Subject: Drone for our rental fleet

Hello,

We rent equipment to crews who inspect roofs, masts and solar fields, and need a battery quadcopter with a stabilised camera head (zoom, thermal and rangefinder). A new crew flies it every week, so it gets knocked about, and we'd expect to buy spare covers for years. We'd take 200 a year.

It should carry 2.3 kg in place of the camera, changed without tools, and with that load fly 20 minutes with a fifth of its charge left. Full thrust should be at least 1.7 times the loaded weight. Ready to fly with camera, it may weigh 11 kg. Folded with its legs on, it must fit our cases, 600 x 550 x 550 mm inside. Folding must need no tools and leave no loose parts.

The camera should turn 150 degrees each way, look from 20 degrees above the horizon to straight down, and clear 70 mm of grass. Our software runs on a 70 x 45 mm computer module that uses 25 W, and it must keep running while a battery is changed. A battery that isn't properly locked in must not power anything.

It works in rain (IP43), from -10 to 35 °C, and must survive a level hard landing of 250 N. Our lamps and loudspeakers have a plate with four M3 screws on 76 x 36 mm, go under the belly, and take 12 V and up to 10 W.

We can pay 18,000 euros each, with camera and batteries. We know you as a small shop for light metalwork and electronic assembly, with two fitters, no oven for composites and nobody for hand lay-up. Please design around that.

Regards,
Fleet purchasing

**Design reasoning**

**What the brief loads**

1. **Design for 11.6 kg at take-off.** That is 114 N, or 28 N a rotor in a hover. I take 57 N a rotor as full thrust. A 250 N landing is 2.2 times the weight, or 125 N a leg. Without payload the aircraft weighs about 9 kg and stops harder, so I check camera and batteries at 3 g.

**Lift and endurance**

2. **Four 533 mm propellers, driven directly.** I estimate 33 A for the hover and 2 A for electronics. Two 9 Ah packs give 18 Ah x 0.8 / 35 A = 25 minutes. With 380 mm propellers the hover current rises by 533/380 to 46 A, and the time falls to 18 minutes, which misses the target. Six arms could survive a lost motor, but two more add about 1.1 kg and use up the mass limit.

3. **A bought 170 rpm/V outrunner on each arm.** At 57 N a propeller needs about 1.5 N m. The motor gives 0.056 N m/A x 30 A = 1.7 N m at its peak. A hover needs about 0.74 N m, against 1.0 continuous. All four draw about 95 A at full thrust; the packs supply 55 A each.

**Getting one metre of rotors into the case**

4. **Front and rear arms fold past each other at different heights.** Their axes lie 314 and 398 mm above the ground. Front motors stand up and rear motors hang down, so all rotors turn at 356 mm. The rear arms fold forward first, and the front ones then pass below. Folded, with blades stowed, the aircraft is about 537 x 468 x 465 mm. Fixed arms would leave the rotor axes 606 x 616 mm apart, already too large.

5. **A screwed collar locks each hinge.** Full thrust bends the hinge with 57 N x 299 mm = 17 N m. A pin alone would take this over a 13 mm high lug, as a couple of 1,300 N. Instead, root and tongue each form half of a 27 mm barrel, and the collar round both halves carries the bending. It frees the hinge in 8.5 turns and stays on the arm.

6. **Arm tubes are carbon, 25 x 23 mm.** Where the tongue's spigot ends, the moment is 57 N x 226 mm = 12.9 N m. Over 435 mm³ that is 30 MPa. A 16 x 14 mm tube would bend four times as far. Pins in jig-drilled holes keep rotor and hinge axes parallel.

**A stiff body without composites**

7. **Flat aluminium plates form a box.** Two 3 mm decks are joined by a 6 mm keel, a 6 mm bulkhead and two 1 mm side webs. A moulded carbon body would be lighter, but needs the oven and lay-up that we lack. Milling the body from solid would waste most of the block and the price with it. Laser-cut aluminium needs only drilling jigs. In the airframe, milling is kept for the joints of arms, motors and legs.

8. **The keel rises behind to hold the rear roots.** These stand on the upper deck, so a keel tower and two short webs tie them down through a 2 mm plate. A 5 mm radius eases the tower's foot.

9. **Shells carry no flight load.** Hull, nose cover and hood are 2 mm ASA mouldings, which stand sun and rain. Repeated spares justify their moulds; the hull's screw holes and those in the hood's sides are drilled, to keep slides few.

10. **One bridge joins the legs.** At the belly a leg bends with 125 N x 176 mm = 22 N m. At its inner screw holes the 6 mm bridge takes 125 N x 184 mm = 23 N m over 2 x 10.5 x 6²/6 = 126 mm³, hence 182 MPa even without the deck's help; 6061-T6 yields near 275. The 22 x 20 mm leg tube sees 19 N m over 331 mm³, or 58 MPa, at its socket. The skid tube sees 62.5 N x 149 mm over 215 mm³, or 43 MPa. Even quasi-isotropic carbon tube bears some 300 MPa.

**Batteries that strangers will change**

11. **Two packs, each able to feed the bus alone.** They join through ideal diodes, so the computer runs while one is out. A single pack would need a further buffer battery.

12. **A sprung pawl locks each pack and proves it.** The hook rises 3.2 mm behind the pack. Its heel then presses a sealed switch in that pack's switch-on line, which closes only with the hook at least 1.4 mm up. Uneven contacts prevent a pack from going in upside down. Once armed, electronics hold both packs on, so a switch fault in flight cannot drop one.

**The camera head**

13. **Three direct-drive motors, with cables through hollow shafts.** Gears would add play. The tilting part is about 0.55 kg, so its inertia is near 0.0006 kg m²; 0.07 N m reaches 180 degrees/s in about 0.03 s. Roll has roughly 0.001 kg m² and 0.1 N m. Pan also turns arms and motors, about 0.0025 kg m², and takes 0.11 s with 0.07 N m. These inertias are estimates.

14. **Roll gets a four-point bearing, 20 x 27 mm.** In a hard landing, 0.7 kg hangs 78 mm ahead of it: 0.7 x 29.4 x 0.078 = 1.6 N m, against about 4 N m that it should bear.

15. **A bayonet ring carries the head or another payload.** It turns 60 degrees, and a plunger locks it. Four silicone dampers isolate it, with two steel lanyards should they tear.

**Heat, rain and wiring**

16. **A closed duct cools the computer.** Two fans push air along a 98 x 68 mm finned sink and out of the tail, to keep rain away from the boards. At 33 W I expect the sink to run up to 40 K above the air. Motor drives sit in aluminium mounts in the rotors' airflow.

17. **Accessories have their own supply.** A separate 12 V, 1 A converter feeds their outlet. Two more outlets give battery voltage and 28.8 V, and all three differ in size and key.

18. **Leads arrive finished.** Each arm's leads run through the hinge's 15 mm bore and lie in a wave in the tube, which gives slack for folding. The gimbal's leads have slack bows, so they don't bridge the dampers.

**How we make it**

- Laser: decks, keel, bulkhead, webs, ties, rails and damper plates; edge holes are drilled and tapped in jigs.
- Milling and turning: arm joints, motor mounts, leg sockets, quick release, gimbal and camera case.
- Moulds: shells, aerial caps, battery cases, rubber caps and port covers.
- Printed nylon: pod covers, tees and air duct, whose hollow shapes would need costly moulds.
- Assembled here: power, port and lamp boards.
- Bought: motors, drives, propellers, tubes, cells, other electronics, sensors and fasteners.

**Order of assembly and service**

1. Bond the accessory spacers under the lower deck, then fit leg sockets, bridge, latch switches and rails to it.
2. Add keel, bulkhead, front roots and side webs; slide the hull on from the tail.
3. Fit the upper deck with rear roots, then electronics, duct and rear tie.
4. Build the arms, draw in their leads, pin them to the roots and lock the collars.
5. Fit power board, nose cover, hood, legs, dampers and gimbal.
6. Test on packs without propellers, then take the packs out, fit the propellers and put the packs back.

For service, the hood comes off first; the nose cover then lifts out and exposes the power board.

**Check against the brief**

- 200 a year: the processes suit it, and only shells, battery cases, caps and port covers need moulds. That two fitters can finish four a week isn't shown; their hours have to be worked out.
- Payload 2.3 kg, changed by hand: met on estimate; the camera's mount stays on, so 9.9 - 0.9 + 2.3 = 11.3 kg, under 11.6. How the dampers behave under 2.3 kg is to be tested.
- 20 minutes: 25 calculated at full capacity. At -10 °C the packs must still give 35 A x 20/60 h / 0.8 = 14.6 of their 18 Ah, which the cells' data must show; to be tested in flight.
- Thrust 1.7 times weight: 228/114 = 2.0 calculated; to be tested.
- Mass 11 kg: met on estimate, 9.4 kg budgeted and up to 9.9 from the pieces; to be weighed.
- Case: met, 537 x 468 x 465 mm.
- Folding without tools or loose parts: met.
- Camera: met, 172 degrees each way, 30 up and 120 down.
- Grass: met; the farthest camera corner lies 84 mm from the axes' crossing at 169 mm, leaving 85 mm in any pose.
- Computer: it fits; cooling at 35 °C and starting at -10 °C to be tested.
- Battery change and unlatched pack: met while disarmed by circuit and latch, to be tested with worn packs. Once armed, a pack stays on by intent, even if its latch opens. The brief allows no such exception, so while armed this is missed; the buyer must be asked whether it may stand.
- IP43: missed as drawn. The 4 shuts out a 1 mm wire, but the battery bay has 3.4 mm drains and opens through the upper deck to the electronics. That deck's openings must be closed; then to be tested.
- 250 N level landing: tubes and bridge hold by calculation; bonded joints to be drop-tested. A landing on one skid isn't covered.
- Accessories: met for power, 12 W, and for the M3 holes on 76 x 36 mm. A flat plate would rest on a 1.65 mm screw head between them, so 2 mm spacers are bonded under the holes; the plate's screws must be 2 mm longer for it.
- Price: not costed; parts, moulds and hours must be summed against 18,000 euros before release. Cut plates, bought drives and roots shared by left and right serve it.

There are four weak spots, and all stay open. The aircraft cannot fly on three motors, and at roof height a parachute would open too late. The manual therefore bans flight over people and has crews close off the ground where it could fall. Whether they can do so at every site is a question for the buyer. Nothing senses a loose collar, and I count that as missed: crews must check all four, and before release the flight controller must also refuse to arm until all four are tight. An eighth of a turn moves a collar only 0.19 mm, so a sealed sensor that tells this from tight has still to be worked out, with its place at the hinge and its lead. The model lacks the collar sensors and this arming block. Folded arms are held only by the case; a captive strap has still to be designed. The keel tower's foot is the frame's most stressed place in flight, at an estimated 95 MPa under full diagonal thrust, and needs a load test. Both rear rotors at full thrust may load it more; that case and fatigue have to be calculated first.

design.py (build123d, millimetres) builds the pieces and their assembly, and ends with product, the parts list, where each made piece names the folder of its shop programs. Its other words: bodies: what moves as one, the first standing still; joins: how the copies of a body hold; joints: a tree, each at 0 in the pose drawn; stops: copies that meet at the end of a range; followers: pushed along until they touch; springs: their two ends; cables: drawn only; order: each copy with the way it comes from, and how far; show: about six seconds of the product at work; carries: the load of its use; yearly: how many are made in a year; spec: the ratings, loads, sizes and flows of such a product; drives: what moves each axis; tools: tool points with their payload; balances: it walks, flies, swims or balances. Part 1 of 5:

FILE: design.py
"""Folding industrial quadcopter with a three-axis camera gimbal. The nose points to -y, the left side is +x."""
import functools
from math import cos, radians, sin, sqrt, tan

from build123d import *


# Fuselage: an eight-sided prism, widest at the seam between hull and hood
HALF_W, NOSE_Y, TAIL_Y, NOSE_CUT, TAIL_CUT = 83, -126, 114, 30, 18
BELLY_Z, SEAM_Z, TOP_Z = 296, 385, 421
WALL, WALL_FILLET = 2, 0.5
DRAFT = 0.5
SHUT_OFF = 3  # lean of a notch's edges where a mould's halves shut on each other
BAND_H, BAND_END_Y, BAND_POINT = 5, 44, 12
BAND_T, BAND_LIP_H = 3.8, 4
LIP_H, LIP_T, LIP_PLAY = 2, 0.9, 0.15  # the lower wall's rim reaches up inside the hood and the band, so that rain runs off over the seam
GROOVES_Z, GROOVES_Y, GROOVE_W = (320, 368), (-21, 82), 1.5
GROOVE_DEPTH = 0.7
GRILLE_W, GRILLE_L, GRILLE_Y, GRILLE_T, GRILLE_SINK = 80, 39, -6.5, 0.8, 1.3
PAD_X, PADS_Y, PAD_W, PAD_L, PAD_H = 60, (-9, 39), 19, 30, 3
PORT_W, PORT_L = 14, 22
HOOD_SCREWS = [(s * x, y) for x, y in ((29, -101), (38, 105)) for s in (-1, 1)]
TOP_HARDPOINTS = [(s * x, y) for x, y in ((29, -41), (38, 28)) for s in (-1, 1)]  # hood screws close them and draw the hood onto its seals, until a payload's screws do
NOSE_SCREW_X, REAR_SCREW_Y, SHELL_SCREW_DZ = 46.5, 83, 9
SIDE_SCREW_Y, SIDE_SCREW_Z = 91.5, 305.5  # low enough for its post to pass under the pack
NOSE_SEAM_Y = NOSE_Y + NOSE_CUT + 0.9  # the nose cover parts from the hull at the corner
LAP_X, LAP_T, LAP_L, LAP_Z = 80.3, 1, 2.5, (332, 379.5)  # its lip behind that seam
BUTTON_Y, BUTTON_Z, BUTTON_D, BUTTON_PITCH, BUTTON_TRAVEL = -52, 402, 12, 0.75, 1.5  # power button in the left side
BUTTON_HOLE, BUTTON_HEAD, BUTTON_HEAD_H, BUTTON_CAP, BUTTON_THREAD, BUTTON_DEPTH, BUTTON_TAB_X, BUTTON_TAB_Z = BUTTON_D + 0.2, 14, 1.5, 9, 12, 18, 2.5, -23
SEAL_D, SEAL_H = 4.9, 0.62  # seats for O-rings under the top hardpoints, whose rims bear on the posts
GROMMET_HOLE, GIMBAL_LEAD_D, GIMBAL_LEADS_X = 14, 2, (-2, 2)  # the gimbal's two leads leave the belly through a grommet
GROMMET_BORE, BELLOWS_D, BELLOWS_WALL, BELLOWS_STEP, BELLOWS_STEPS, BELLOWS_GRIP = 10, (14, 9), 0.8, 1.8, 7, 2  # its bellows, which stands inside the nose
BOWS_X, BOW_Y = (-22, 36), -120.5  # the slack bows of those leads, behind the nose cover

# Frame: two decks joined into a box by a keel, a bulkhead and two side webs, with a tie over each pair of roots, two webs under the rear tie and a bridge over the legs
DECK_T, TIE_T, WEB_T, MID_Z, POST_H, EDGE_THREAD = 3, 2, 6, 380, 30, 10
FLOOR_Z, SHELF_Z = BELLY_Z + DECK_T, MID_Z + DECK_T
WEB_H = MID_Z - FLOOR_Z
BULKHEAD_Y, KEEL_END_Y, TOWER_Y, SHELF_FRONT_Y = -86.5, 90, 70.5, -96
BULKHEAD_MID_Y, BULKHEAD_FACE_Y, BULKHEAD_ROOT_X = BULKHEAD_Y - WEB_T / 2, BULKHEAD_Y - WEB_T, 74
KEEL_FEET_Y, KEEL_HEADS_Y, TOWER_SCREWS_Y, KEEL_END_Z = (-42, 32, 60, 82), (-42, 32, 60), (75, 85.5), (316, 372)
TOWER_FILLET = 5
REAR_WEB_X, REAR_WEB_Y, REAR_WEB_SCREWS_X, REAR_WEB_WAY = (30, 68), 73.5, (34, 64), (45, 14, 16)  # the way for the arm's leads: middle, width and height
BULKHEAD_FOOT_X, BULKHEAD_HEAD_X = (-54, 54), (-68, -40, 40, 68)
BRIDGE_L, BRIDGE_W, BRIDGE_BAR = 146, 46, 15
SIDE_X, SIDE_T, SIDE_Y, SIDE_FLANGE, SIDE_BEND = 80, 1, (-86, 78), 11, 1
FLANGE_SCREW_IN, FLANGE_SCREWS_Y, SIDE_HOLE_D, SIDE_HOLES_Y = 6.5, (-81.5, -30, 30, 72), 40, (-55, 0, 50)
CLINCH_HOLE, WASHER_T = 4.2, 0.5
FRONT_INSET, REAR_INSET = 2.8, 2.4

# Arms, each in its own frame: x outward from the hinge's station, y toward the side to which it folds
FRONT_ROOT, FRONT_SWEEP, FRONT_FOLD = (74, -115.8, 314), -40, 130
REAR_ROOT, REAR_SWEEP, REAR_FOLD = (79.3, 109.6, 398), 41.5, 133
ARM_L, TUBE_D, TUBE_WALL, TUBE_X, TUBE_L = 299, 25, 1, 37, 225
BARREL_D, BARREL_BORE, SPLIT_X, PRONG_X, SPIGOT_L = 27, 15, 7.7, 19, 36
PIN_Y, PIN_D, KNUCKLE_R = 16, 4, 4.5
LUG_H, LUG_Y, LUG_FILLET, HINGE_BUSH_D, HINGE_BUSH_L, FLANGE_T = 13, 7.6, 1, 5.5, 6, 0.75
KEY_D, KEY_L, TONGUE_KEY_X, MOUNT_KEY_X = 2.5, 6, 67, -56  # ISO 2338 pins that clock the tubes
KEY_SEAT, KEY_HOLE, HINGE_BUSH_SEAT = KEY_D - 0.02, KEY_D + 0.05, HINGE_BUSH_D - 0.02
BUNG_X, BUNG_BORE = -12, 7.6
WAVE_H, WAVE_SPREAD = 10, 1.5  # the leads lie in the tube in a wave, further apart than in the hinge
ROOT_H, FRONT_FACE_X, REAR_FACE_X, FRONT_BACK_X, REAR_BACK_X = 30, -8, -15, -24, -32
NECK_X, NECK_Y = -4.5, 16.2  # a rear root passes the wall as a square neck
ROOT_SEAL_X, ROOT_SEAL_W, ROOT_SEAL_GAP = -13, 3, 2  # a foam frame round that neck
FRONT_BOLTS, REAR_BOLTS = [(-16, -11.5), (-16, 11.5)], [(-27, -11.5), (-27, 11.5)]
COLLAR_D, COLLAR_L, COLLAR_FLUTES, COLLAR_PITCH, COLLAR_TURNS = 36, 36, 12, 1.5, 12
COLLAR_FLUTE_R, COLLAR_FLUTE_DEPTH = 5, 0.8
COLLAR_THREAD, COLLAR_RELIEF, ORING_X = (14.5, 28), 3.15, 33.4
RELIEF_X, RELIEF_D = PRONG_X + 1, 24.7  # the tongue's thread ends in a groove, so a seated collar could go 2.2 further

# Motor pods, each in its own frame: x outward from the rotor's axis, z from the arm's axis toward the motor
POD_D, SEAT_Z, POD_FLOOR, DISH_Z, COVER_T = 66, 3, 3.5, -6.5, 5
SLEEVE_D, SLEEVE_X, CLAMP_GAP, EAR_Y = 29, (-76, -33.5), 0.6, 20.8
CLAMP_SCREWS = [(x, s * 17.8) for x in (-71.5, -41) for s in (-1, 1)]
COVER_SCREWS = [(27 * cos(radians(a)), 27 * sin(radians(a))) for a in (-140, -70, 70, 140)]
MOTOR_SCREWS, DRIVE_SCREWS = [(16, 0), (0, 16), (-16, 0), (0, -16)], [(12.5, 12.5), (-12.5, -12.5)]
PHASE_X, PHASE_D, DUCT_X, DUCT_Z, DUCT_D, POD_WALL = 25.5, 9.5, -27, -5.5, 9, 2.5
PHASE_SEAL_D, PHASE_LEAD_D, PHASE_LEADS = 10, 2.8, [(2.2 * cos(radians(a)), 2.2 * sin(radians(a))) for a in (-120, 0, 120)]
COMPASS_W, COMPASS_L, DIPOLE_W, DIPOLE_Z = 18, 12, 20, (16, 66)  # inside a fin, from its tip upward
TUBE_END_X, CAP_END_X = TUBE_X + TUBE_L - ARM_L, SLEEVE_X[1] - 1
FIN_W, FIN_T, FIN_X, FIN_Z, FIN_RAKE = 33, 13, 3.5, -94.5, 7
LAMP_W, LAMP_Z, LENS_W, LENS_H, LENS_Z, LAMP_BOARD_X = 28, -34, 17, 17, -23, 22
AERIAL_X, POST_L, POST_W, POST_Z, RADOME_H = 13, 37, 26, -28.5, 38
MOTOR_D, MOTOR_H, MOTOR_RIM, BOSS_D, BOSS_H = 67, 30, 4.5, 22, 4
PROP_D, HUB_H, HUB_L, PIVOT_X, NECK_W, NECK_T = 533, 10, 46, 15, 16, 5
PROP_SCREWS = [(0, -6), (0, 6)]
# Blade sections: radius, leading edge, trailing edge, pitch angle, thickness, and camber as a share of the chord
BLADE = [(22, 7.5, -7.5, 0, 4.6, 0), (36, 9, -11, 4, 5.5, 0.02), (50, 13, -23, 11, 5, 0.05), (61, 15, -31, 13, 4, 0.06), (165, 12.5, -20.5, 10, 2.8, 0.06), (PROP_D / 2, 10, -10, 6.5, 1.6, 0.05)]

# Landing gear
SKID_X, SKID_Z, SKID_D, SKID_L, LEG_D, LEG_L, SPLAY = 233, 15, 18, 358, 22, 309, 32
LEG_X = SKID_X - (BELLY_Z - SKID_Z) * tan(radians(SPLAY))
SOCKET_D, WEDGE_Z, SOCKET_Z, LEG_TOP, LEG_CLAMP = 29, -15, -42, -11, (-18.5, -34)
WEDGE_X, WEDGE_W, LUG_W, SLIT_W, SLIT_END_Z, SOCKET_THREAD = (-22.5, 16), 42, 12, 2.5, -19, 9.5
LEG_SCREWS = [(x, y) for x in (-8, 8) for y in (-16.5, 16.5)]
LEG_KEY_Z, LEG_NOTCH = -17, 8
TEE_L, TEE_H, TEE_WALL, TEE_GLUE, CAP_D, CAP_IN, CAP_WIDEST, CAP_OUT = 68, 41, 2.2, 0.18, 30, 21, 4, 12
TEE_BLEND, CAP_RING_R, CAP_RING_W = 4, 10, 1.4

# Batteries and what holds them
PACK_X, PACK_Z, PACK_W, PACK_H, PACK_HEAD_W, PACK_WALL = 41, 343.5, 75.2, 66, 81.2, 1.5
PACK_Y, PACK_HEAD_Y, GRIP_W, GRIP_L, RAMP_L, RAMP_H = (-82.2, 115.7), 93.5, 36, 13, 5, 2
# A pack's nose lies within 1.5 of its place, cold or warm. It has room to lie 2.5 further in; 1.7 further out its gasket still touches, and its shortest blade has 2.5 of contact
PACK_OVERTRAVEL, GASKET_T = 2.5, 6
PACK_EDGE_R, PACK_FILLET, RAMP_BLEND = 0.6, PACK_WALL / 2, 3
CELL_D, CELL_L, CELL_PITCH, CELL_Y, HOLDER_W = 21.55, 70.4, 22, -78, 7  # the largest 21700 power cell
RIBS_X, RIB_T, RIB_Z = (-33.5, -30, 30, 33.5), 1, -18
PLUG_W, PLUG_H, SOCKET_W, SOCKET_L, BLADE_L, BLADE_SHORT = 30, 12, 52, 15, 14, 1.5
GUIDE_PINS_X, GUIDE_PIN_D, GUIDE_PIN_L = (-21, 21), 4, 22
GUIDE_PIN_SEAT = GUIDE_PIN_D - 0.02
FOAM_T, FOAM_GAP, THICK_FOAM_T = 1.5, 1, 3  # pads and gaskets are squeezed by a third
RAIL_T, RAIL_SCREWS_Y, RAIL_ARCH, RAIL_END_Y, TAIL_SCREW_Z, SIDE_POST = 6, (-72, 84), 7, 111.2, 304, 18
OUTER_RAIL_X = HALF_W - FRONT_INSET - SIDE_POST - RAIL_T / 2
RAILS_X = (-OUTER_RAIL_X, -20, 20, OUTER_RAIL_X)
GUIDE_X, GUIDE_T, GUIDE_SCREWS_Y = 48, 3, (-74, 66)
LATCH_Y, LATCH_Z, LATCH_T, LATCH_BORE, LATCH_HOOK, LATCH_TURN = 55, 306.5, 8, 4.1, 3.2, 3.5
BUSH_D, BUSH_L, SHOULDER_L = 7, 1.8, 10
LATCH_X = RAILS_X[2] + RAIL_T / 2 + BUSH_L + LATCH_T / 2
SPRING_Y, SPRING_D, SPRING_WIRE, SPRING_COILS, SPRING_FREE, SPRING_L = 97, 5, 0.7, 6, 12, 9.8
SWITCH_Y, SWITCH_W, SWITCH_H, SWITCH_FOOT_T, SWITCH_SCREWS = 35, 5.5, 5, 1.5, [(-7.5, 0), (7.5, 0)]  # a sealed switch under each pawl's heel
PLUNGER_D, PLUNGER_Z, PLUNGER_TRAVEL, SWITCH_LEAD_D, SWITCH_LEAD_X, SWITCH_LEAD_Z = 2.2, 6.5, 1.3, 1.2, 10, 307

# Electronics
BOARD_T, BOARD_CORNER = 1.6, 2
POWER_W, POWER_H, POWER_Z, POWER_POST = 144, 45, 356, 6
POWER_SCREWS = [(-57, 17), (57, 17), (-21, -18), (21, -18)]
POWER_PAD_W, POWER_PAD_H, POWER_PAD_T, POWER_PAD_Z = 70, 16, 7, 359.5  # a gap pad behind the converters
POWER_NOTCH_X, POWER_NOTCH_R = HOOD_SCREWS[1][0], 2.5  # for the studs of the hood's posts
FRONT_SOCKET, REAR_SOCKET = (8.5, -11), (45.5, 14)
# The power board's sockets, no two of a kind: x, y and height
SOCKETS = {"radio": (-33, 17.5, 7), "payload": (-19, 17.5, 7), "gimbal": (-5, 17.5, 10), "pilot": (8.5, 17.5, 6), "computer": (22.5, 17.5, 11), "button": (32, 17.5, 6), "latches": (21.3, -10.5, 6)}
PORT_BOARD_W, PORT_BOARD_L, PORT_POST, PORT_SCREWS_Y = 26, 96, 15, (-43, 43)
PORT_BOARD_Y = sum(PADS_Y) / 2
LAMP_BOARD_W, LAMP_BOARD_H, LAMP_SOCKET_Y, PORT_SOCKET_Y = 24, 19, 5.5, 4
LAMP_BOARD_Z = LAMP_Z + 1.6 + LAMP_BOARD_H / 2
CARRIER_SCREWS, SINK_SCREWS = ([(a * x, b * 25) for a in (-1, 1) for b in (-1, 1)] for x in (41, 31))
CARRIER_SOCKETS_Y, PILOT_SOCKETS, RADIO_SOCKETS_X = (-15, -5, 5, 15), (-11, 0, 11), {"aerial": 20, "supply": -10, "pilot": 0, "computer": 10}
CARRIER_FOOT, SINK_Z, SINK_W, SINK_Y, SINK_BASE, SINK_H, SINK_FINS, SINK_PITCH, FIN_WALL = 3, 394, 68, (-28, 70), 2.5, 12, 17, 3.3, 1
CHIP_S, CHIP_GAP, RADIO_GAP = 26, 0.4, 0.8  # gap pads of 0.5 and 1 fill these
FANS_X, FAN_S, FAN_H, FAN_PITCH, DUCT_WALL, GUTTER_W, HOSE_D = (-15.2, 15.2), 30, 10, 24, 1.2, 1.8, 3
NOZZLE_OUT, HOSE_END = 4, (32.5, -108)
PILOT_Y, PILOT_S, PILOT_PAD_T = -70, 44, 3
RADIO_Y, RADIO_L, RADIO_SCREWS = 55, 28, [(-25, 0), (25, 0)]
RECEIVER_X, RECEIVER_Y, RECEIVER_SCREWS = 62, -60, [(0, -15), (0, 15)]
OUTLETS, OUTLET_W = [(-48, -52, 13), (-34, -52, 11), (34, -52, 9)], 7  # battery voltage, 28.8 V and 12 V: place and length
TELEMETRY, TELEMETRY_L = (48, -52), 18
BAY_DRAINS = [(-65.5, -81), (65.5, -81)]
BELLY_HARDPOINTS = [(x, y) for x in (-38, 38) for y in (40, 76)]
BELLY_SPACER_D, BELLY_SPACER_T = 7, 2  # under those hardpoints, so that a flat plate clears the screw heads on the belly

# Gimbal
PAN_Y, TILT_Y, OPTIC_Z = -106, -120, 169
DAMPERS, DAMPER_H, DAMPER_D = [(x, y) for x in (-40, 40) for y in (-20, 20)], 16, 15
GIMBAL_HARDPOINTS = [(x, y) for x in (-20, 20) for y in (-10, 10)]
HANGER_T, CRADLE_T = 3, 2.5
CRADLE_Z = BELLY_Z - HANGER_T - DAMPER_H
BAY_SCREWS = [(26.5 * cos(radians(a)), 26.5 * sin(radians(a))) for a in (45, 135, 225, 315)]
BAY_D, BAY_FLANGE_D, BAY_BORE, BAY_Z, BAY_TOP_Z, BAY_ROOF = 40, 58, 35.5, 266, 289, 3.1
RING_D, RING_Z, RING_GRIP, RING_LIP, RING_FLUTES, RING_TURN = 45, 260.5, 13.5, 2.5, 24, 60
RING_FLANGE_D, SPACER_T, RING_STOP, CUSHION_T = 47.6, 2, (270, 14), 4  # the stop's middle and width in degrees
CATCH_Y, CATCH_Z, CATCH_T, CATCH_D, CATCH_PITCH, CATCH_THREAD, CATCH_PIN, CATCH_TRAVEL = 35.2, 268.5, 6, 6, 0.75, 12, 3, 3
CATCH_SCREWS, CATCH_HOLE = [(x, CATCH_Y - CATCH_T / 2) for x in (-6.5, 6.5)], CATCH_PIN + 0.2
LUGS, LUG_D, LUG_T = [(90, 52), (210, 40), (330, 40)], 39.4, 2.7  # middle and width in degrees
PAN_Z, PAN_ROOF, DOWEL_D, DOWELS = 259, 4, 2.5, [(-13, 0), (12.2, 4.5)]
PAN_TURN, ROLL_TURN, TILT_TURNS = 173, 47, (-32, 122)  # to the end stops; the controller keeps within 172.5, 45 and -30 to 120
STOP_R, STOP_GROOVE, STOP_DEPTH, TOOTH_W, TOOTH_T, STOP_REACH = 17.3, 2.5, 2, 2.2, 1, 7  # a tooth on the cup runs in a groove of the hub
LEAD_R, LEAD_D = 12, 4.5  # the way to each gimbal motor's socket
SLIM_D, SLIM_H, FLAT_D, FLAT_H, SHAFT_BORE, BELL_T = 32, 20, 46, 12, 5, 4.6  # pan and tilt motor, roll motor
JOINT_SCREWS = [(x, y) for x in (-5, 5) for y in (-5, 5)]
LINK_W, LINK_T, HUB_T, CUP_WALL, CUP_RIM, CUP_CAP_T, WIRE_WAY = 16, 8, 3, 1.5, 2.5, 1.5, 3.2
LINK_BEND, LINK_TIP, LINK_DRILLED = 10, 9, 22
ROLL_CUP_D, TILT_CUP_D, PAN_ARM_Y, PAN_ELBOW_Z = 52, 40, -33, 213
CAMERA_X, CAMERA_Y, CAMERA_H, LID_H, FACE_T = (-35, 61), (-50, 59), 54, 8, 3
CAMERA_CUT, CAMERA_CORNER, FLOOR_BEVEL = (24, 15), 16, 2  # the rear corners pass 2 under the pan arm at full roll, whatever the tilt
FACE_BEVEL, FACE_SEAM, BEZEL_D, BEZEL_DEPTH = 1, 0.4, 33, 0.5
GLASS_T, GLASS_LEDGE, GLASS_PLAY = 1.5, 1, 0.2
SEAT_W, SEAT_L, SEAT_H, CORE_FLANGE_T, CORE_THREAD = 16, 36, 3, 2, 5  # the thermal core's seat behind the face
CORE_PIN_D, CORE_PIN_L, CORE_SEAL_D, CORE_SEAL_W, CORE_SEAL_Z = 2.5, 6, 22.45, 1.3, 1.7
SEAL_LEAD_L, SEAL_LEAD_ANGLE, SEAL_LEAD_R, SEAT_BORE = 1, 20, 1, 25.5  # the O-ring passes the seat freely, and enters its bore by an ISO 3601-2 lead-in
ZOOM, THERMAL, RANGER = (-13, -2, 29), (47, 0.5, 24), (23, -1.5, 14, 32)
FACE_SCREWS = [(x, z) for x in (-19, 48) for z in (-22.5, 22.5)]
RANGER_SCREWS, LID_SCREWS = [(9, 11), (35, -12)], [(-30, 38), (56, 38)]
CORE_SCREWS, CORE_PIN = [(THERMAL[0], THERMAL[1] + s * 15) for s in (1, -1)], (THERMAL[0] - 5, THERMAL[1] + 15)
ZOOM_SCREWS, PROCESSOR_SCREWS = [(-13, -22), (-13, 14)], [(18, 14), (44, 42)]
CAMERA_WALL, ACCESS_D = 2, 19
LINER_D, LINER_BORE, LINER_OUT = SHAFT_BORE - 0.2, 4, 2.5  # nylon sleeves in the hollow shafts
WAY_D, WAY_SLEEVE_BORE, WAY_SLEEVE_L, TIP_SLEEVE_L = 4.5, 4, 10, 6  # the arms' drilled cable ways and their sleeves

CUTTER_R, SMALL_CUTTER_R = 5.2, 3.1  # milled inside corners
LEAD_IN = 0.4  # chamfer at the mouth of a bore

# Screws: clearance hole, and head diameter and height of the cap, button and countersunk kinds
CLEAR = {2: 2.4, 2.5: 2.9, 3: 3.4, 4: 4.5}
HEADS = {"ISO4762": {2: (3.8, 2), 2.5: (4.5, 2.5), 3: (5.5, 3)}, "ISO7380": {2.5: (4.7, 1.4), 3: (5.7, 1.65), 4: (7.6, 2.2)},
         "ISO10642": {2: (4.48, 1.24), 2.5: (5.6, 1.55), 3: (6.72, 1.86), 4: (8.96, 2.48)}}
SUNK_M2, SUNK_M2_H = 4.2, 2.2  # counterbore
UP = (Align.CENTER, Align.CENTER, Align.MIN)
CUT = Mode.SUBTRACT
X, Y, Z = Vector(1, 0, 0), Vector(0, 1, 0), Vector(0, 0, 1)


def outline(*corners):
    """A closed outline through the corners; a third number rounds that corner."""
    flat = [tuple(c[:2]) for c in corners]
    turn = sum(a[0] * b[1] - a[1] * b[0] for a, b in zip(flat, flat[1:] + flat[:1]))
    with BuildSketch(mode=Mode.PRIVATE) as sketch:
        Polygon(*(flat if turn > 0 else flat[::-1]), align=None)
        for x, y, *radius in corners:
            if radius and radius[0]:
                fillet(sketch.vertices().sort_by_distance((x, y, 0))[0], radius[0])
    return sketch.sketch


def both_sides(*corners):
    """The outline whose +x half has these corners."""
    return outline(*corners, *[(-c[0], *c[1:]) for c in reversed(corners)])


def panel(x0, x1, y0, y1, radius=0):
    return outline((x0, y0, radius), (x1, y0, radius), (x1, y1, radius), (x0, y1, radius))


def raised(sketch, low, high, mode=Mode.ADD, plane=Plane.XY):
    """Extrudes the sketch from low to high along the plane's normal."""
    extrude(plane.offset(low) * sketch, high - low, dir=plane.z_dir, mode=mode)


def block(x0, x1, y0, y1, z0, z1, mode=Mode.ADD):
    raised(panel(x0, x1, y0, y1), z0, z1, mode)


def rounds(spots, d, low, high, mode=Mode.ADD, plane=Plane.XY):
    """Round bosses, or holes with CUT, from low to high along the plane's normal."""
    with Locations(*[plane.location * Pos(x, y, low) for x, y in spots]):
        Cylinder(d / 2, high - low, align=UP, mode=mode)


def turned(*corners, mode=Mode.ADD, at=Location()):
    """Revolves corners (radius, height) about z."""
    revolve(at * (Plane.XZ * outline(*corners)), Axis.Z.located(at), mode=mode)


def countersink(places, d):
    head, depth = HEADS["ISO10642"][d]
    with Locations(*[p * Pos(0, 0, -depth) for p in places]):
        Cone(d / 2, head / 2, depth, align=UP, mode=CUT)


def lead_in(places, d):
    with Locations(*[p * Pos(0, 0, -LEAD_IN) for p in places]):
        Cone(d / 2, d / 2 + LEAD_IN, LEAD_IN, align=UP, mode=CUT)


def facing(point, way):
    """The place of a screw whose head lies at the point and looks that way."""
    return Plane(Vector(point), z_dir=Vector(way)).location


def on(spots, z, way=Z, frame=Location()):
    return [frame * facing((x, y, z), way) for x, y in spots]


MIDDLE = [(0, 0)]
SIDE = Plane.YZ  # sketch x is y, sketch y is z, the normal is +x
FRONT = Plane.XZ  # sketch x is x, sketch y is z, the normal is -y
ALONG = Rot(0, 90, 0)  # turns z into x


class Arm:
    """Where one arm's hinge, pod and rotor lie. spin: 1 anticlockwise from above; blades: their bearing as parked."""

    def __init__(self, name, side, front, spin, blades):
        self.name, self.side, self.front, self.spin = name, side, front, spin
        (x, y, z), sweep = (FRONT_ROOT, FRONT_SWEEP) if front else (REAR_ROOT, REAR_SWEEP)
        self.origin, self.out = Vector(side * x, y, z), Vector(side * cos(radians(sweep)), sin(radians(sweep)), 0)
        self.fold_axis, self.motor_axis = Z * (side if front else -side), Z * (1 if front else -1)
        self.hinge = Plane(self.origin, self.out, self.fold_axis).location
        self.pin = (self.hinge * Pos(0, PIN_Y)).position
        self.pod = Plane(self.origin + self.out * ARM_L, self.out, self.motor_axis).location
        self.motor = self.pod * Pos(0, 0, SEAT_Z)
        span = Vector(cos(radians(blades)), sin(radians(blades)), 0)
        self.rotor = Plane(self.motor.position, span, self.motor_axis).location
        self.hub = self.rotor * Pos(0, 0, MOTOR_H + BOSS_H)
        middle = self.hub.position + self.motor_axis * HUB_H / 2
        self.blades = [Plane(middle + span * s * PIVOT_X, span * s, Z).location for s in (1, -1)]

    def local(self, x, y):
        """A point of the fuselage's +x side in the hinge's frame."""
        way = Vector(self.side * x, y, self.origin.Z) - self.origin
        return way.dot(self.out), way.dot(self.fold_axis.cross(self.out))

    def plan(self, x, y):
        """A point of the hinge's frame in the fuselage's plan."""
        point = (self.hinge * Pos(x, y)).position
        return point.X, point.Y


ARMS = [Arm("front left", 1, True, -1, 52), Arm("front right", -1, True, 1, -50), Arm("rear left", 1, False, 1, -53), Arm("rear right", -1, False, -1, 53)]
FRONT_ARMS, REAR_ARMS = ARMS[:2], ARMS[2:]
FRONT_BOLT_SPOTS = [a.plan(*b) for a in FRONT_ARMS for b in FRONT_BOLTS]
REAR_BOLT_SPOTS = [a.plan(*b) for a in REAR_ARMS for b in REAR_BOLTS]
LEG_SCREW_SPOTS = [(s * LEG_X + x, y) for s in (1, -1) for x, y in LEG_SCREWS]
PORT_POSTS = [(s * PAD_X, PORT_BOARD_Y + y) for s in (1, -1) for y in PORT_SCREWS_Y]
GUIDE_SCREWS = [(s * GUIDE_X, y) for s in (1, -1) for y in GUIDE_SCREWS_Y]
RAIL_SCREWS = [(x, y) for x in RAILS_X for y in RAIL_SCREWS_Y]
TOWER_SCREWS = [(0, y) for y in TOWER_SCREWS_Y]
WEB_FEET = [(0, y) for y in KEEL_FEET_Y] + [(x, BULKHEAD_MID_Y) for x in BULKHEAD_FOOT_X]
WEB_HEADS = [(0, y) for y in KEEL_HEADS_Y] + [(x, BULKHEAD_MID_Y) for x in BULKHEAD_HEAD_X]
RECEIVER_SPOTS = [(s * RECEIVER_X + x, RECEIVER_Y + y) for s in (1, -1) for x, y in RECEIVER_SCREWS]
GUIDE_PINS = [(s * PACK_X + x, PACK_Z) for s in (1, -1) for x in GUIDE_PINS_X]
FLANGE_SCREWS = [(s * (SIDE_X - FLANGE_SCREW_IN), y) for s in (1, -1) for y in FLANGE_SCREWS_Y]
REAR_WEB_SCREWS = [(s * x, REAR_WEB_Y) for s in (1, -1) for x in REAR_WEB_SCREWS_X]
SWITCH_SPOTS = [(s * LATCH_X + x, SWITCH_Y + y) for s in (1, -1) for x, y in SWITCH_SCREWS]


def shifted(spots, dy):
    return [(x, y + dy) for x, y in spots]


# ---------------------------------------------------------------- shells

def plan(inset):
    """The fuselage's outline, so far inside its widest."""
    w, nose, tail, less = HALF_W - inset, NOSE_Y + inset, TAIL_Y - inset, inset * (2 - sqrt(2))
    return both_sides((w - NOSE_CUT + less, nose), (w, nose + NOSE_CUT - less), (w, tail - TAIL_CUT + less), (w - TAIL_CUT + less, tail))


def lean(z):
    return abs(z - SEAM_Z) * tan(radians(DRAFT))


def skin(z, inset=0, mode=Mode.ADD):
    """The fuselage from the seam up or down to z, with its draft."""
    with BuildPart(mode=Mode.PRIVATE) as prism:
        raised(plan(inset), *sorted((SEAM_Z, z)))
        draft(prism.faces().filter_by(Axis.Z, reverse=True), Plane.XY.offset(SEAM_Z), DRAFT if z > SEAM_Z else -DRAFT)
        if inset:
            upright, ceiling = prism.edges().group_by(Axis.Z)[1], prism.edges().group_by(Axis.Z)[-1]
            fillet(upright + ceiling if z > SEAM_Z else upright, WALL_FILLET)
    add(prism.part, mode=mode)


def shell_screws(front):
    """The screws through the hull into the bulkhead's edges, or through the hood into the rear roots."""
    heights, y = (FRONT_SCREWS_Z, BULKHEAD_MID_Y) if front else (REAR_SCREWS_Z, REAR_SCREW_Y)
    return [facing((s * (HALF_W - lean(z)), y, z), X * s) for s in (1, -1) for z in heights]


FRONT_SCREWS_Z, REAR_SCREWS_Z = [(root[2] - SHELL_SCREW_DZ, root[2] + SHELL_SCREW_DZ) for root in (FRONT_ROOT, REAR_ROOT)]
NOSE_SCREWS = [facing((s * NOSE_SCREW_X, NOSE_Y + lean(z), z), -Y) for s in (1, -1) for z in FRONT_SCREWS_Z]
BULKHEAD_SCREWS = [facing((s * BULKHEAD_ROOT_X, BULKHEAD_Y, FRONT_ROOT[2]), Y) for s in (1, -1)]


def band_side():
    """The light band from the side: it ends in a point."""
    return outline((NOSE_Y - 1, SEAM_Z - BAND_H), (BAND_END_Y - BAND_POINT, SEAM_Z - BAND_H), (BAND_END_Y, SEAM_Z), (NOSE_Y - 1, SEAM_Z))


def barrel_section():
    """A root's barrel from its end: round on one side, square on the side of the fork."""
    r = BARREL_D / 2
    with BuildSketch(mode=Mode.PRIVATE) as section:
        Circle(r)
        Rectangle(PIN_Y + KNUCKLE_R + 5, 2 * r, align=(Align.MIN, Align.CENTER))
    return section.sketch


def root_notches(upper, mode=CUT, reach=SPLIT_X):
    """Notches in the hood or the hull for the rear roots' seals, open toward the seam."""
    r, y = BARREL_D / 2 + ROOT_SEAL_GAP, NECK_Y + ROOT_SEAL_GAP
    for arm in REAR_ARMS:
        end = r * arm.fold_axis.Z * (1 if upper else -1)
        notch = outline((-r - 0.3, -end), (y + 0.3, -end), (y, end, 2), (-r, end, 2))
        raised(notch, REAR_FACE_X - 1, reach, mode, Plane(arm.hinge * SIDE.location))


def rim_lip(play=0, mode=Mode.ADD):
    """The lip on the lower wall's rim; with play, the rebate that takes it."""
    foot, low, high = SEAM_Z - BAND_H - 0.5, SEAM_Z - BAND_H + LIP_H + play, SEAM_Z + LIP_H + play
    with BuildPart(mode=Mode.PRIVATE) as lip:
        extrude(Plane.XY.offset(foot) * plan(WALL - LIP_T - play), high - foot, dir=Z, taper=DRAFT + 0.1)
        raised(outline((NOSE_Y, foot), (TAIL_Y, foot), (TAIL_Y, high), (BAND_END_Y, high), (BAND_END_Y - BAND_POINT, low), (NOSE_Y, low)), -HALF_W, HALF_W, Mode.INTERSECT, SIDE)
        block(-HALF_W, HALF_W, REAR_SCREW_Y - 4 + play, PACK_HEAD_Y, foot, high, CUT)  # it ends short of the hood's screws, where the root backs the seam
        if play:
            raised(plan(WALL + play), foot, high, CUT)
    add(lip.part, mode=mode)


BAY_WINDOW = (PACK_HEAD_Y - PACK_OVERTRAVEL, TAIL_Y + 1, PACK_Z - PACK_H / 2 - 0.5, PACK_Z + PACK_H / 2 + 0.5)
TAIL_SCREWS = [facing((x, TAIL_Y - lean(TAIL_SCREW_Z), TAIL_SCREW_Z), Y) for x in RAILS_X]
SIDE_SCREWS = [facing((s * (HALF_W - lean(SIDE_SCREW_Z)), SIDE_SCREW_Y, SIDE_SCREW_Z), X * s) for s in (1, -1)]
BUTTON = facing((HALF_W - lean(BUTTON_Z), BUTTON_Y, BUTTON_Z), (cos(radians(DRAFT)), 0, sin(radians(DRAFT))))
TUNNEL_X, TUNNEL_Z = (SINK_FINS - 1) * SINK_PITCH / 2 + FIN_WALL / 2 + 0.2, SINK_H + 0.2  # inside of the duct over the fins


def bay_window(mode=CUT, reach=TAIL_Y + 1):
    """The batteries' opening in the tail, with a notch for each latch."""
    block(-HALF_W - 6, HALF_W + 6, BAY_WINDOW[0], reach, *BAY_WINDOW[2:], mode)
    for s in (1, -1):
        block(s * (LATCH_X - LATCH_T / 2 - 0.5), s * (LATCH_X + LATCH_T / 2 + 0.5), TAIL_Y - 5, reach, FLOOR_Z - 0.5, BAY_WINDOW[2], mode)


def nozzle_notch(upper, mode=CUT):
    """For the cooling air's outlet, in the hood's tail or the hull's lip."""
    half = TUNNEL_X + DUCT_WALL + 0.3
    top = (half, SINK_Z + TUNNEL_Z + DUCT_WALL + 0.3, 0.5) if upper else (half + 0.5, SEAM_Z + LIP_H + 1)
    raised(both_sides((half + 0.4, SEAM_Z), top), -TAIL_Y - 1, -TAIL_Y + 2 * WALL, mode, FRONT)


CORNER_Y, CORNER_Z = BULKHEAD_FACE_Y - 2, FRONT_ROOT[2] + ROOT_H / 2 + 0.3  # the front roots fill the nose's corners up to here


def lower_wall(y0, y1):
    """The fuselage's wall below the seam, between two stations."""
    with BuildPart(mode=Mode.PRIVATE) as wall:
        skin(BELLY_Z)
        raised(band_side(), -HALF_W - 1, HALF_W + 1, CUT, SIDE)
        rim_lip()
        skin(BELLY_Z - 1, WALL, CUT)
        extrude(Plane.XY.offset(SEAM_Z) * plan(WALL), LIP_H, dir=Z, taper=-DRAFT - 0.1, mode=CUT)
        for s in (1, -1):
            block(s * (HALF_W - NOSE_CUT - 1.2), s * (HALF_W + 1), NOSE_Y - 1, CORNER_Y, BELLY_Z - 1, CORNER_Z, CUT)
        block(-HALF_W - 1, HALF_W + 1, y0, y1, BELLY_Z - 1, SEAM_Z + LIP_H + 1, Mode.INTERSECT)
    return wall.part


def make_nose_cover():
    """Lifts out once the hood is off, and lays the power board and its plugs open."""
    with BuildPart() as cover:
        add(lower_wall(NOSE_Y - 1, NOSE_SEAM_Y - 0.2))
        for s in (1, -1):
            root, tip = NOSE_SEAM_Y - 2, NOSE_SEAM_Y - 0.2 + LAP_L
            raised(outline((s * (LAP_X - LAP_T - 0.1), root), (s * LAP_X, root), (s * (LAP_X - 0.1), tip), (s * (LAP_X - LAP_T), tip)), *LAP_Z)
        with Locations(*NOSE_SCREWS):
            Cylinder(CLEAR[2.5] / 2, 4 * WALL, mode=CUT)
    return cover.part


def hull_moulding():
    with BuildPart() as hull:
        add(lower_wall(NOSE_SEAM_Y, TAIL_Y + 1))
        root_notches(upper=False)
        nozzle_notch(upper=False)
        bay_window()
    return hull.part


def make_hull():
    with BuildPart() as hull:
        add(hull_moulding())
        for s in (1, -1):
            for z in GROOVES_Z:
                with BuildSketch(SIDE.offset(s * (HALF_W - lean(z) - GROOVE_DEPTH))):
                    with Locations((sum(GROOVES_Y) / 2, z)):
                        SlotOverall(GROOVES_Y[1] - GROOVES_Y[0], GROOVE_W)
                extrude(amount=s * WALL, mode=CUT)
        with Locations(*shell_screws(True)):
            Cylinder(CLEAR[2.5] / 2, 4 * WALL, mode=CUT)
        with Locations(*SIDE_SCREWS, *TAIL_SCREWS):
            Cylinder(CLEAR[3] / 2, 4 * WALL, mode=CUT)
    return hull.part


def grille_window():
    return panel(-GRILLE_W / 2 + 2, GRILLE_W / 2 - 2, GRILLE_Y - GRILLE_L / 2 + 2, GRILLE_Y + GRILLE_L / 2 - 2, 1)


def grille_seat(grow=0.2):
    return panel(-GRILLE_W / 2 - grow, GRILLE_W / 2 + grow, GRILLE_Y - GRILLE_L / 2 - grow, GRILLE_Y + GRILLE_L / 2 + grow, 1 + grow)


def port_openings():
    return [panel(s * PAD_X - PORT_W / 2, s * PAD_X + PORT_W / 2, y - PORT_L / 2, y + PORT_L / 2, 3) for s in (1, -1) for y in PADS_Y]


def hood_moulding():
    under, post_top = TOP_Z - WALL, SHELF_Z + POST_H
    with BuildPart() as hood:
        skin(TOP_Z)
        skin(under, WALL, CUT)
        raised(grille_seat(1.8), under - 1, under)
        with Locations(*on(HOOD_SCREWS + TOP_HARDPOINTS, post_top)):  # bosses that stand on the posts
            Cone(3.4, 3.6, under - post_top, align=UP)
        for y in (-70, 65):  # ribs
            raised(outline((y - 0.5, under - 2.5), (y + 0.5, under - 2.5), (y + 0.6, under), (y - 0.6, under)), -HALF_W + 1.5, HALF_W - 1.5, plane=SIDE)
        raised(grille_seat(), TOP_Z - GRILLE_SINK, TOP_Z, CUT)
        for opening in (grille_window(), *port_openings()):
            raised(opening, under - 2, TOP_Z, CUT)
        rounds(HOOD_SCREWS + TOP_HARDPOINTS, CLEAR[3], post_top, TOP_Z, CUT)
        rounds(TOP_HARDPOINTS, SEAL_D, post_top, post_top + SEAL_H, CUT)
        countersink(on(HOOD_SCREWS + TOP_HARDPOINTS, TOP_Z), 3)
        rim_lip(LIP_PLAY, CUT)
        root_notches(upper=True)
        nozzle_notch(upper=True)
    return hood.part


def make_hood():
    with BuildPart() as hood:
        add(hood_moulding())
        with Locations(*shell_screws(False)):
            Cylinder(CLEAR[2.5] / 2, 4 * WALL, mode=CUT)
        with Locations(BUTTON):
            Cylinder(BUTTON_HOLE / 2, 4 * WALL, mode=CUT)
    return hood.part


def make_light_band():
    """Translucent guide round the nose, lit by the strip behind it."""
    with BuildPart() as band:
        raised(plan(0), SEAM_Z - BAND_H, SEAM_Z)
        raised(band_side(), -HALF_W - 1, HALF_W + 1, Mode.INTERSECT, SIDE)
        raised(plan(WALL + 0.3), SEAM_Z, SEAM_Z + BAND_LIP_H)  # a lip that places it in the hood
        block(WALL - HALF_W, HALF_W - WALL, BAND_END_Y - BAND_POINT, TAIL_Y, SEAM_Z - BAND_H, SEAM_Z + BAND_LIP_H, CUT)
        raised(plan(BAND_T), SEAM_Z - BAND_H, SEAM_Z + BAND_LIP_H, CUT)
        with BuildSketch(Plane.XY.offset(MID_Z)):  # room for the mid deck
            add(plan(WALL + 0.1))
            add(panel(-HALF_W, HALF_W, NOSE_Y, SHELF_FRONT_Y - 0.5), mode=CUT)
        extrude(amount=DECK_T + 0.4, mode=CUT)
        rim_lip(LIP_PLAY, CUT)
    return band.part


STRIP_Y, STRIP_T, STRIP_Z = NOSE_Y + BAND_T, 1.5, SEAM_Z - (BAND_H - LIP_H) / 2


def make_light_strip():
    """Eight status LEDs that shine into the band."""
    with BuildPart() as strip:
        block(-50, 50, STRIP_T - 0.4, STRIP_T, -2, 2)
        for k in range(8):
            block(12.5 * k - 45.5, 12.5 * k - 42, 0, STRIP_T - 0.4, -1.75, 1.75)
    return strip.part


def make_grille():
    with BuildPart() as grille:
        with BuildSketch():
            RectangleRounded(GRILLE_W, GRILLE_L, 1)
            with GridLocations(3.6, 3.6, 21, 9):
                Circle(1.4, mode=CUT)
        extrude(amount=GRILLE_T)
    return grille.part


def make_port_cover():
    with BuildPart() as cover:
        with BuildSketch():
            RectangleRounded(PAD_W, PAD_L, 4)
        extrude(amount=PAD_H)
        chamfer(cover.edges().group_by(Axis.Z)[-1], 1)
        with BuildSketch():  # a skirt that is squeezed into the opening
            RectangleRounded(PORT_W + 0.4, PORT_L + 0.4, 3.2)
            RectangleRounded(PORT_W - 2.6, PORT_L - 2.6, 1.7, mode=CUT)
        extrude(amount=-2.8)
        chamfer(cover.faces().sort_by(Axis.Z)[0].outer_wire().edges(), 0.5)
    return cover.part


# ---------------------------------------------------------------- frame

def outlet_opening(x, y, length, grow=0.1):
    return panel(x - OUTLET_W / 2 - grow, x + OUTLET_W / 2 + grow, y - length / 2 - grow, y + length / 2 + grow, 1)


def make_bottom_deck():
    with BuildPart() as deck:
        raised(plan(FRONT_INSET + 0.3), 0, DECK_T)
        rounds(WEB_FEET + RAIL_SCREWS + FLANGE_SCREWS, CLEAR[3], 0, DECK_T, CUT)
        rounds(SWITCH_SPOTS, 2, 0, DECK_T, CUT)
        rounds(FRONT_BOLT_SPOTS + LEG_SCREW_SPOTS, CLEAR[4], 0, DECK_T, CUT)
        rounds(BELLY_HARDPOINTS + shifted(GIMBAL_HARDPOINTS, PAN_Y), 3, 0, DECK_T, CUT)  # M3 payload hardpoints
        rounds([(0, PAN_Y)], GROMMET_HOLE, 0, DECK_T, CUT)
        rounds(BAY_DRAINS + [HOSE_END], HOSE_D + 0.4, 0, DECK_T, CUT)
        for opening in (*[outlet_opening(*place) for place in OUTLETS], outlet_opening(*TELEMETRY, TELEMETRY_L)):
            raised(opening, 0, DECK_T, CUT)
    return deck.part


def make_mid_deck():
    with BuildPart() as deck:
        raised(plan(REAR_INSET), 0, DECK_T)
        raised(both_sides((HALF_W, NOSE_Y), (HALF_W, SHELF_FRONT_Y), (38, SHELF_FRONT_Y, 3), (34, -107, 4), (22, -107, 4), (18, SHELF_FRONT_Y, 3)), 0, DECK_T, CUT)  # cables rise from the nose
        for s in (1, -1):
            for x0, x1, y0, y1 in ((8, 36, -24, 12), (54, 67, -20, 24), (27, 42, -82, -50)):
                raised(panel(s * x0, s * x1, y0, y1, 4), 0, DECK_T, CUT)
            block(s * (LAP_X - LAP_T - 0.4), s * HALF_W, NOSE_Y, NOSE_SEAM_Y + LAP_L + 0.2, 0, DECK_T, CUT)  # the nose cover's lip passes
        for arm in REAR_ARMS:  # room for the roots' seals
            x, near, far = ROOT_SEAL_X - 0.3, -BARREL_D / 2 - ROOT_SEAL_W - 3, NECK_Y + ROOT_SEAL_W + 3
            raised(outline(*[arm.plan(*corner) for corner in ((x, near), (0, near), (0, far), (x, far))]), 0, DECK_T, CUT)
        block(-WEB_T / 2 - 0.3, WEB_T / 2 + 0.3, TOWER_Y - TOWER_FILLET - 0.4, KEEL_END_Y + 0.4, 0, DECK_T, CUT)
        rounds(WEB_HEADS + FLANGE_SCREWS + REAR_WEB_SCREWS, CLEAR[3], 0, DECK_T, CUT)
        rounds(REAR_BOLT_SPOTS, CLEAR[4], 0, DECK_T, CUT)
        rounds(HOOD_SCREWS + TOP_HARDPOINTS + PORT_POSTS + GUIDE_SCREWS, 3, 0, DECK_T, CUT)
        rounds(shifted(CARRIER_SCREWS, GRILLE_Y) + shifted(RADIO_SCREWS, RADIO_Y) + RECEIVER_SPOTS, 2.5, 0, DECK_T, CUT)
    return deck.part


def make_front_tie():
    with BuildPart() as tie:
        raised(both_sides((53, -121.5, 3), (77, -97, 3), (73, -92.8, 2), (63, -92.8, 2), (44, -111, 6)), 0, TIE_T)
        rounds(FRONT_BOLT_SPOTS, CLEAR[4], 0, TIE_T, CUT)
    return tie.part


def make_rear_tie():
    with BuildPart() as tie:
        raised(both_sides((73, TOWER_Y - 2, 4), (73, 88, 4), (57, 106, 4), (47, 106, 3), (43, 99, 3)), 0, TIE_T)
        rounds(REAR_BOLT_SPOTS, CLEAR[4], 0, TIE_T, CUT)
        rounds(TOWER_SCREWS + REAR_WEB_SCREWS, CLEAR[3], 0, TIE_T, CUT)
    return tie.part


def make_leg_bridge():
    """Lies across the bottom deck, and carries the bending from one leg to the other."""
    with BuildPart() as bridge:
        with BuildSketch():
            RectangleRounded(BRIDGE_L, BRIDGE_W, 4)
            SlotOverall(BRIDGE_L - 2 * BRIDGE_BAR, BRIDGE_W - 2 * BRIDGE_BAR, mode=CUT)
        extrude(amount=WEB_T)
        rounds(LEG_SCREW_SPOTS, CLEAR[4], 0, WEB_T, CUT)
    return bridge.part


TOWER_H, SHELL_THREAD = WEB_H + DECK_T + ROOT_H, 5.5
KEEL_THREADS = [(y, 0, 1) for y in KEEL_FEET_Y] + [(y, WEB_H, -1) for y in KEEL_HEADS_Y] + [(y, TOWER_H, -1) for y in TOWER_SCREWS_Y]  # place, edge and way in
FOOT_EDGE = Plane((0, 0, 0), X, Y)  # on an upright plate's lower edge; a sketch's y is the plate's -z


def make_keel():
    """Upright between the batteries: x is the fuselage's y, y its height above the bottom deck. Its tower holds the rear tie against the rotors' thrust."""
    with BuildPart() as keel:
        raised(outline((BULKHEAD_Y, 0), (KEEL_END_Y, 0), (KEEL_END_Y, TOWER_H), (TOWER_Y, TOWER_H), (TOWER_Y, WEB_H, TOWER_FILLET), (BULKHEAD_Y, WEB_H)), 0, WEB_T)
        raised(panel(-BRIDGE_W / 2 - 1, BRIDGE_W / 2 + 1, -2, WEB_T + 0.5, 1), 0, WEB_T, CUT)
        for x in (-72, -25):  # a lattice; under the tower the keel is whole
            raised(outline((x, 13, 3), (x + 40, 13, 3), (x, WEB_H - 22, 3)), 0, WEB_T, CUT)
            raised(outline((x + 42, WEB_H - 13, 3), (x + 2, WEB_H - 13, 3), (x + 42, 22, 3)), 0, WEB_T, CUT)
        for y, edge, way in KEEL_THREADS:
            rounds([(y, -WEB_T / 2)], 3, *sorted((edge, edge + way * EDGE_THREAD)), CUT, FOOT_EDGE)
        rounds([(z - FLOOR_Z, WEB_T / 2) for z in KEEL_END_Z], 3, BULKHEAD_Y, BULKHEAD_Y + EDGE_THREAD, CUT, SIDE)
    return keel.part


BULKHEAD_X, BULKHEAD_ROOT_HOLES = HALF_W - FRONT_INSET, [(s * BULKHEAD_ROOT_X, ROOT_H / 2) for s in (1, -1)]
SWITCH_LEAD_HOLES = [(s * SWITCH_LEAD_X, SWITCH_LEAD_Z - FLOOR_Z) for s in (1, -1)]  # for the latch switches' leads

def make_bulkhead():
    """Shuts the nose bay off from the batteries, stops and centres them, and backs the front roots: y is the height above the bottom deck."""
    plug_y = PACK_Z - FLOOR_Z
    with BuildPart() as bulkhead:
        block(-BULKHEAD_X, BULKHEAD_X, 0, WEB_H, 0, WEB_T)
        rounds(BULKHEAD_ROOT_HOLES, CLEAR[3], 0, WEB_T, CUT)
        countersink(on(BULKHEAD_ROOT_HOLES, 0, -Z), 3)
        for s in (1, -1):
            raised(panel(s * PACK_X - PLUG_W / 2 - 1, s * PACK_X + PLUG_W / 2 + 1, plug_y - PLUG_H / 2 - 1, plug_y + PLUG_H / 2 + 1, 1.5), 0, WEB_T, CUT)
            raised(panel(s * 27, s * 45, 4.5, 12, 3), 0, WEB_T, CUT)  # for the belly sockets' leads, which are potted in it
            rounds([(z - FLOOR_Z, WEB_T / 2) for z in FRONT_SCREWS_Z], 2.5, *sorted((s * BULKHEAD_X, s * (BULKHEAD_X - SHELL_THREAD))), CUT, SIDE)
        rounds([(0, z - FLOOR_Z) for z in KEEL_END_Z] + SWITCH_LEAD_HOLES, CLEAR[3], 0, WEB_T, CUT)
        rounds(shifted(POWER_SCREWS, POWER_Z - FLOOR_Z), 3, 0, WEB_T, CUT)
        rounds(shifted(GUIDE_PINS, -FLOOR_Z), GUIDE_PIN_SEAT, 0, WEB_T, CUT)
        rounds([(x, -WEB_T / 2) for x in BULKHEAD_FOOT_X], 3, 0, EDGE_THREAD, CUT, FOOT_EDGE)
        rounds([(x, -WEB_T / 2) for x in BULKHEAD_HEAD_X], 3, WEB_H - EDGE_THREAD, WEB_H, CUT, FOOT_EDGE)
    return bulkhead.part


SIDE_NOTCH, SIDE_NOTCH_FOOT, SIDE_NOTCH_R = BRIDGE_W / 2 + 1, WEB_H / 2 - SIDE_BEND - 2 * SIDE_T, 1


def side_web_face(half):
    """The side web from the side, so far above and below its middle. Its flanges leave a gap for the leg bridge."""
    with BuildSketch(mode=Mode.PRIVATE) as face:
        add(panel(*SIDE_Y, -half, half))
        for s in (1, -1):
            add(panel(-SIDE_NOTCH, SIDE_NOTCH, s * SIDE_NOTCH_FOOT, s * WEB_H, SIDE_NOTCH_R), mode=CUT)
        with Locations(*[(y, 0) for y in SIDE_HOLES_Y]):
            Circle(SIDE_HOLE_D / 2, mode=CUT)
    return face.sketch


def make_side_web():
    """A channel between the decks, which closes the frame against twist: x is the fuselage's y, z points inward. Turned over, it serves the other side."""
    half = WEB_H / 2
    with BuildPart() as web:
        raised(both_sides((half, 0, SIDE_BEND + SIDE_T), (half, SIDE_FLANGE)), *SIDE_Y, plane=SIDE)
        raised(both_sides((half - SIDE_T, SIDE_T, SIDE_BEND), (half - SIDE_T, SIDE_FLANGE)), *SIDE_Y, CUT, SIDE)
        raised(side_web_face(half), 0, SIDE_FLANGE, Mode.INTERSECT)
        rounds([(y, FLANGE_SCREW_IN) for y in FLANGE_SCREWS_Y], CLINCH_HOLE, -half, half, CUT, FRONT)
    return web.part


REAR_WEB_THREADS = [(x, edge, way) for x in REAR_WEB_SCREWS_X for edge, way in ((0, 1), (ROOT_H, -1))]  # place, edge and way in


def make_rear_web():
    """Stands between the mid deck and the rear tie, and takes the shear that a rear arm puts between them: y is the height above the deck."""
    x, w, h = REAR_WEB_WAY
    with BuildPart() as web:
        block(*REAR_WEB_X, 0, ROOT_H, 0, WEB_T)
        raised(panel(x - w / 2, x + w / 2, (ROOT_H - h) / 2, (ROOT_H + h) / 2, 5), 0, WEB_T, CUT)
        for place, edge, way in REAR_WEB_THREADS:
            rounds([(place, -WEB_T / 2)], 3, *sorted((edge, edge + way * EDGE_THREAD)), CUT, FOOT_EDGE)
    return web.part


def make_belly_grommet():
    """Its flange lies on the bottom deck at z = 0. Only the top of its bellows grips both leads, so that they follow the dampers."""
    folds = [(BELLOWS_D[k % 2] / 2, k * BELLOWS_STEP) for k in range(BELLOWS_STEPS + 1)]
    neck, top = folds[-1]
    with BuildPart() as grommet:
        add(blanking_plug(GROMMET_HOLE, DECK_T + 1, GROMMET_HOLE + 3))
        rounds(MIDDLE, GROMMET_BORE, -DECK_T - 1, 1, CUT)
        turned(*folds, *[(r - BELLOWS_WALL, z) for r, z in reversed(folds)])
        rounds(MIDDLE, 2 * neck, top, top + BELLOWS_GRIP)
        rounds([(x, 0) for x in GIMBAL_LEADS_X], GIMBAL_LEAD_D, top, top + BELLOWS_GRIP, CUT)
    return grommet.part


def make_lead_grommet():
    """Its flange lies on the bulkhead at z = 0; it grips a latch switch's lead."""
    with BuildPart() as grommet:
        add(blanking_plug(CLEAR[3] + 0.4, WEB_T, CLEAR[3] + 2))
        rounds(MIDDLE, SWITCH_LEAD_D, -WEB_T, 1, CUT)
    return grommet.part


# ---------------------------------------------------------------- arms

FORK_X, FORK_W, FORK_LEAD_Y, BOLT_DEPTH = -KNUCKLE_R - 0.9, LUG_H + 2 * FLANGE_T + 0.2, 3, 11


def side_holes(front):
    """The threads in a root's sides: each mouth looking out of it, its size and its depth."""
    arm, inset, places = (ARMS[0], FRONT_INSET, NOSE_SCREWS) if front else (ARMS[2], REAR_INSET, shell_screws(False))
    holes = [(Plane(arm.hinge.inverse() * place).offset(lean(place.position.Z) - inset), 2.5, SHELL_THREAD) for place in places if place.position.X > 0]
    return holes + ([(Plane(arm.hinge.inverse() * BULKHEAD_SCREWS[0]).offset(-WEB_T), 3, 7.5)] if front else [])


def arm_root(front):
    """Corner block with half a barrel and a fork. It is the same above and below, so it serves left and right."""
    arm, r, half = (ARMS[0] if front else ARMS[2]), BARREL_D / 2, ROOT_H / 2
    face, back = (FRONT_FACE_X, FRONT_BACK_X) if front else (REAR_FACE_X, REAR_BACK_X)
    side_x, top = HALF_W - (FRONT_INSET if front else REAR_INSET), PIN_Y + KNUCKLE_R
    if front:
        nose_y = NOSE_Y + FRONT_INSET
        corners = [(*arm.local(side_x, -98.5), CUTTER_R), arm.local(side_x, BULKHEAD_FACE_Y), arm.local(62.2, BULKHEAD_FACE_Y), arm.local(41, -117.8), arm.local(41, nose_y), arm.local(52.5, nose_y), (face - 1, -r - 2, CUTTER_R)]
    else:
        corners = [(*arm.local(side_x, 90), CUTTER_R), arm.local(side_x, 77), arm.local(65.7, 77), (back, -15.4), (face - 3, -15.4)]
    with BuildPart() as root:
        raised(outline((PRONG_X, -r - 2), (PRONG_X, 0), (SPLIT_X, 0), (SPLIT_X, r), (2, top, KNUCKLE_R), *corners), -half, half)
        for start, section in [(face, barrel_section())] if front else [(face, panel(-r, top + 5, -r, r)), (NECK_X, barrel_section())]:
            with BuildSketch(SIDE.offset(start)):
                Rectangle(70, ROOT_H + 2)
                add(section, mode=CUT)
            extrude(amount=PRONG_X - start, mode=CUT)
        rounds(MIDDLE, BARREL_BORE, back - 1, PRONG_X, CUT, SIDE)
        block(FORK_X, PRONG_X, 0, top + 2, -FORK_W / 2, FORK_W / 2, CUT)
        mouth = [(SPLIT_X - LEAD_IN, FORK_W / 2), (SPLIT_X, FORK_W / 2 + LEAD_IN)]
        raised(outline(*mouth, *[(x, -z) for x, z in reversed(mouth)]), -top, -FORK_LEAD_Y, CUT, FRONT)
        rounds([(0, PIN_Y)], PIN_D, -half, half, CUT)
        lead_in([facing((0, PIN_Y, s * r), Z * s) for s in (1, -1)], PIN_D)
        for low in (-half, half - BOLT_DEPTH):
            rounds(FRONT_BOLTS if front else REAR_BOLTS, 4, low, low + BOLT_DEPTH, CUT)
        for mouth, d, depth in side_holes(front):
            rounds(MIDDLE, d, -depth, 1, CUT, mouth)
    return root.part


def make_front_root():
    return arm_root(True)


def make_rear_root():
    return arm_root(False)


def make_root_seal():
    """Lies round a rear root's neck, where hood and hull squeeze it by a third."""
    r, w = BARREL_D / 2, ROOT_SEAL_W
    with BuildPart() as seal:
        raised(panel(-r - w, NECK_Y + w, -r - w, r + w, w), 0, GASKET_T)
        raised(panel(-r, NECK_Y, -r, r), 0, GASKET_T, CUT)
    return seal.part


# The tongue as turned, (radius, x): the lug's blank, the barrel, the thread's start and the spigot
TONGUE_FACE_X, SPIGOT_D, TONGUE_BORE = SPLIT_X + 0.2, TUBE_D - 2 * TUBE_WALL - 0.2, 19
TONGUE = [(PIN_Y + KNUCKLE_R, -KNUCKLE_R), (PIN_Y + KNUCKLE_R, 1.5), (BARREL_D / 2, TONGUE_FACE_X), (BARREL_D / 2, TUBE_X - 1), (BARREL_D / 2 - 1, TUBE_X),
          (SPIGOT_D / 2, TUBE_X), (SPIGOT_D / 2, TUBE_X + SPIGOT_L - 1), (SPIGOT_D / 2 - 0.6, TUBE_X + SPIGOT_L)]
TONGUE_INSIDE = [(TONGUE_BORE / 2, TUBE_X + SPIGOT_L), (TONGUE_BORE / 2, PRONG_X + 8), (BARREL_BORE / 2, PRONG_X + 6), (BARREL_BORE / 2, -KNUCKLE_R)]
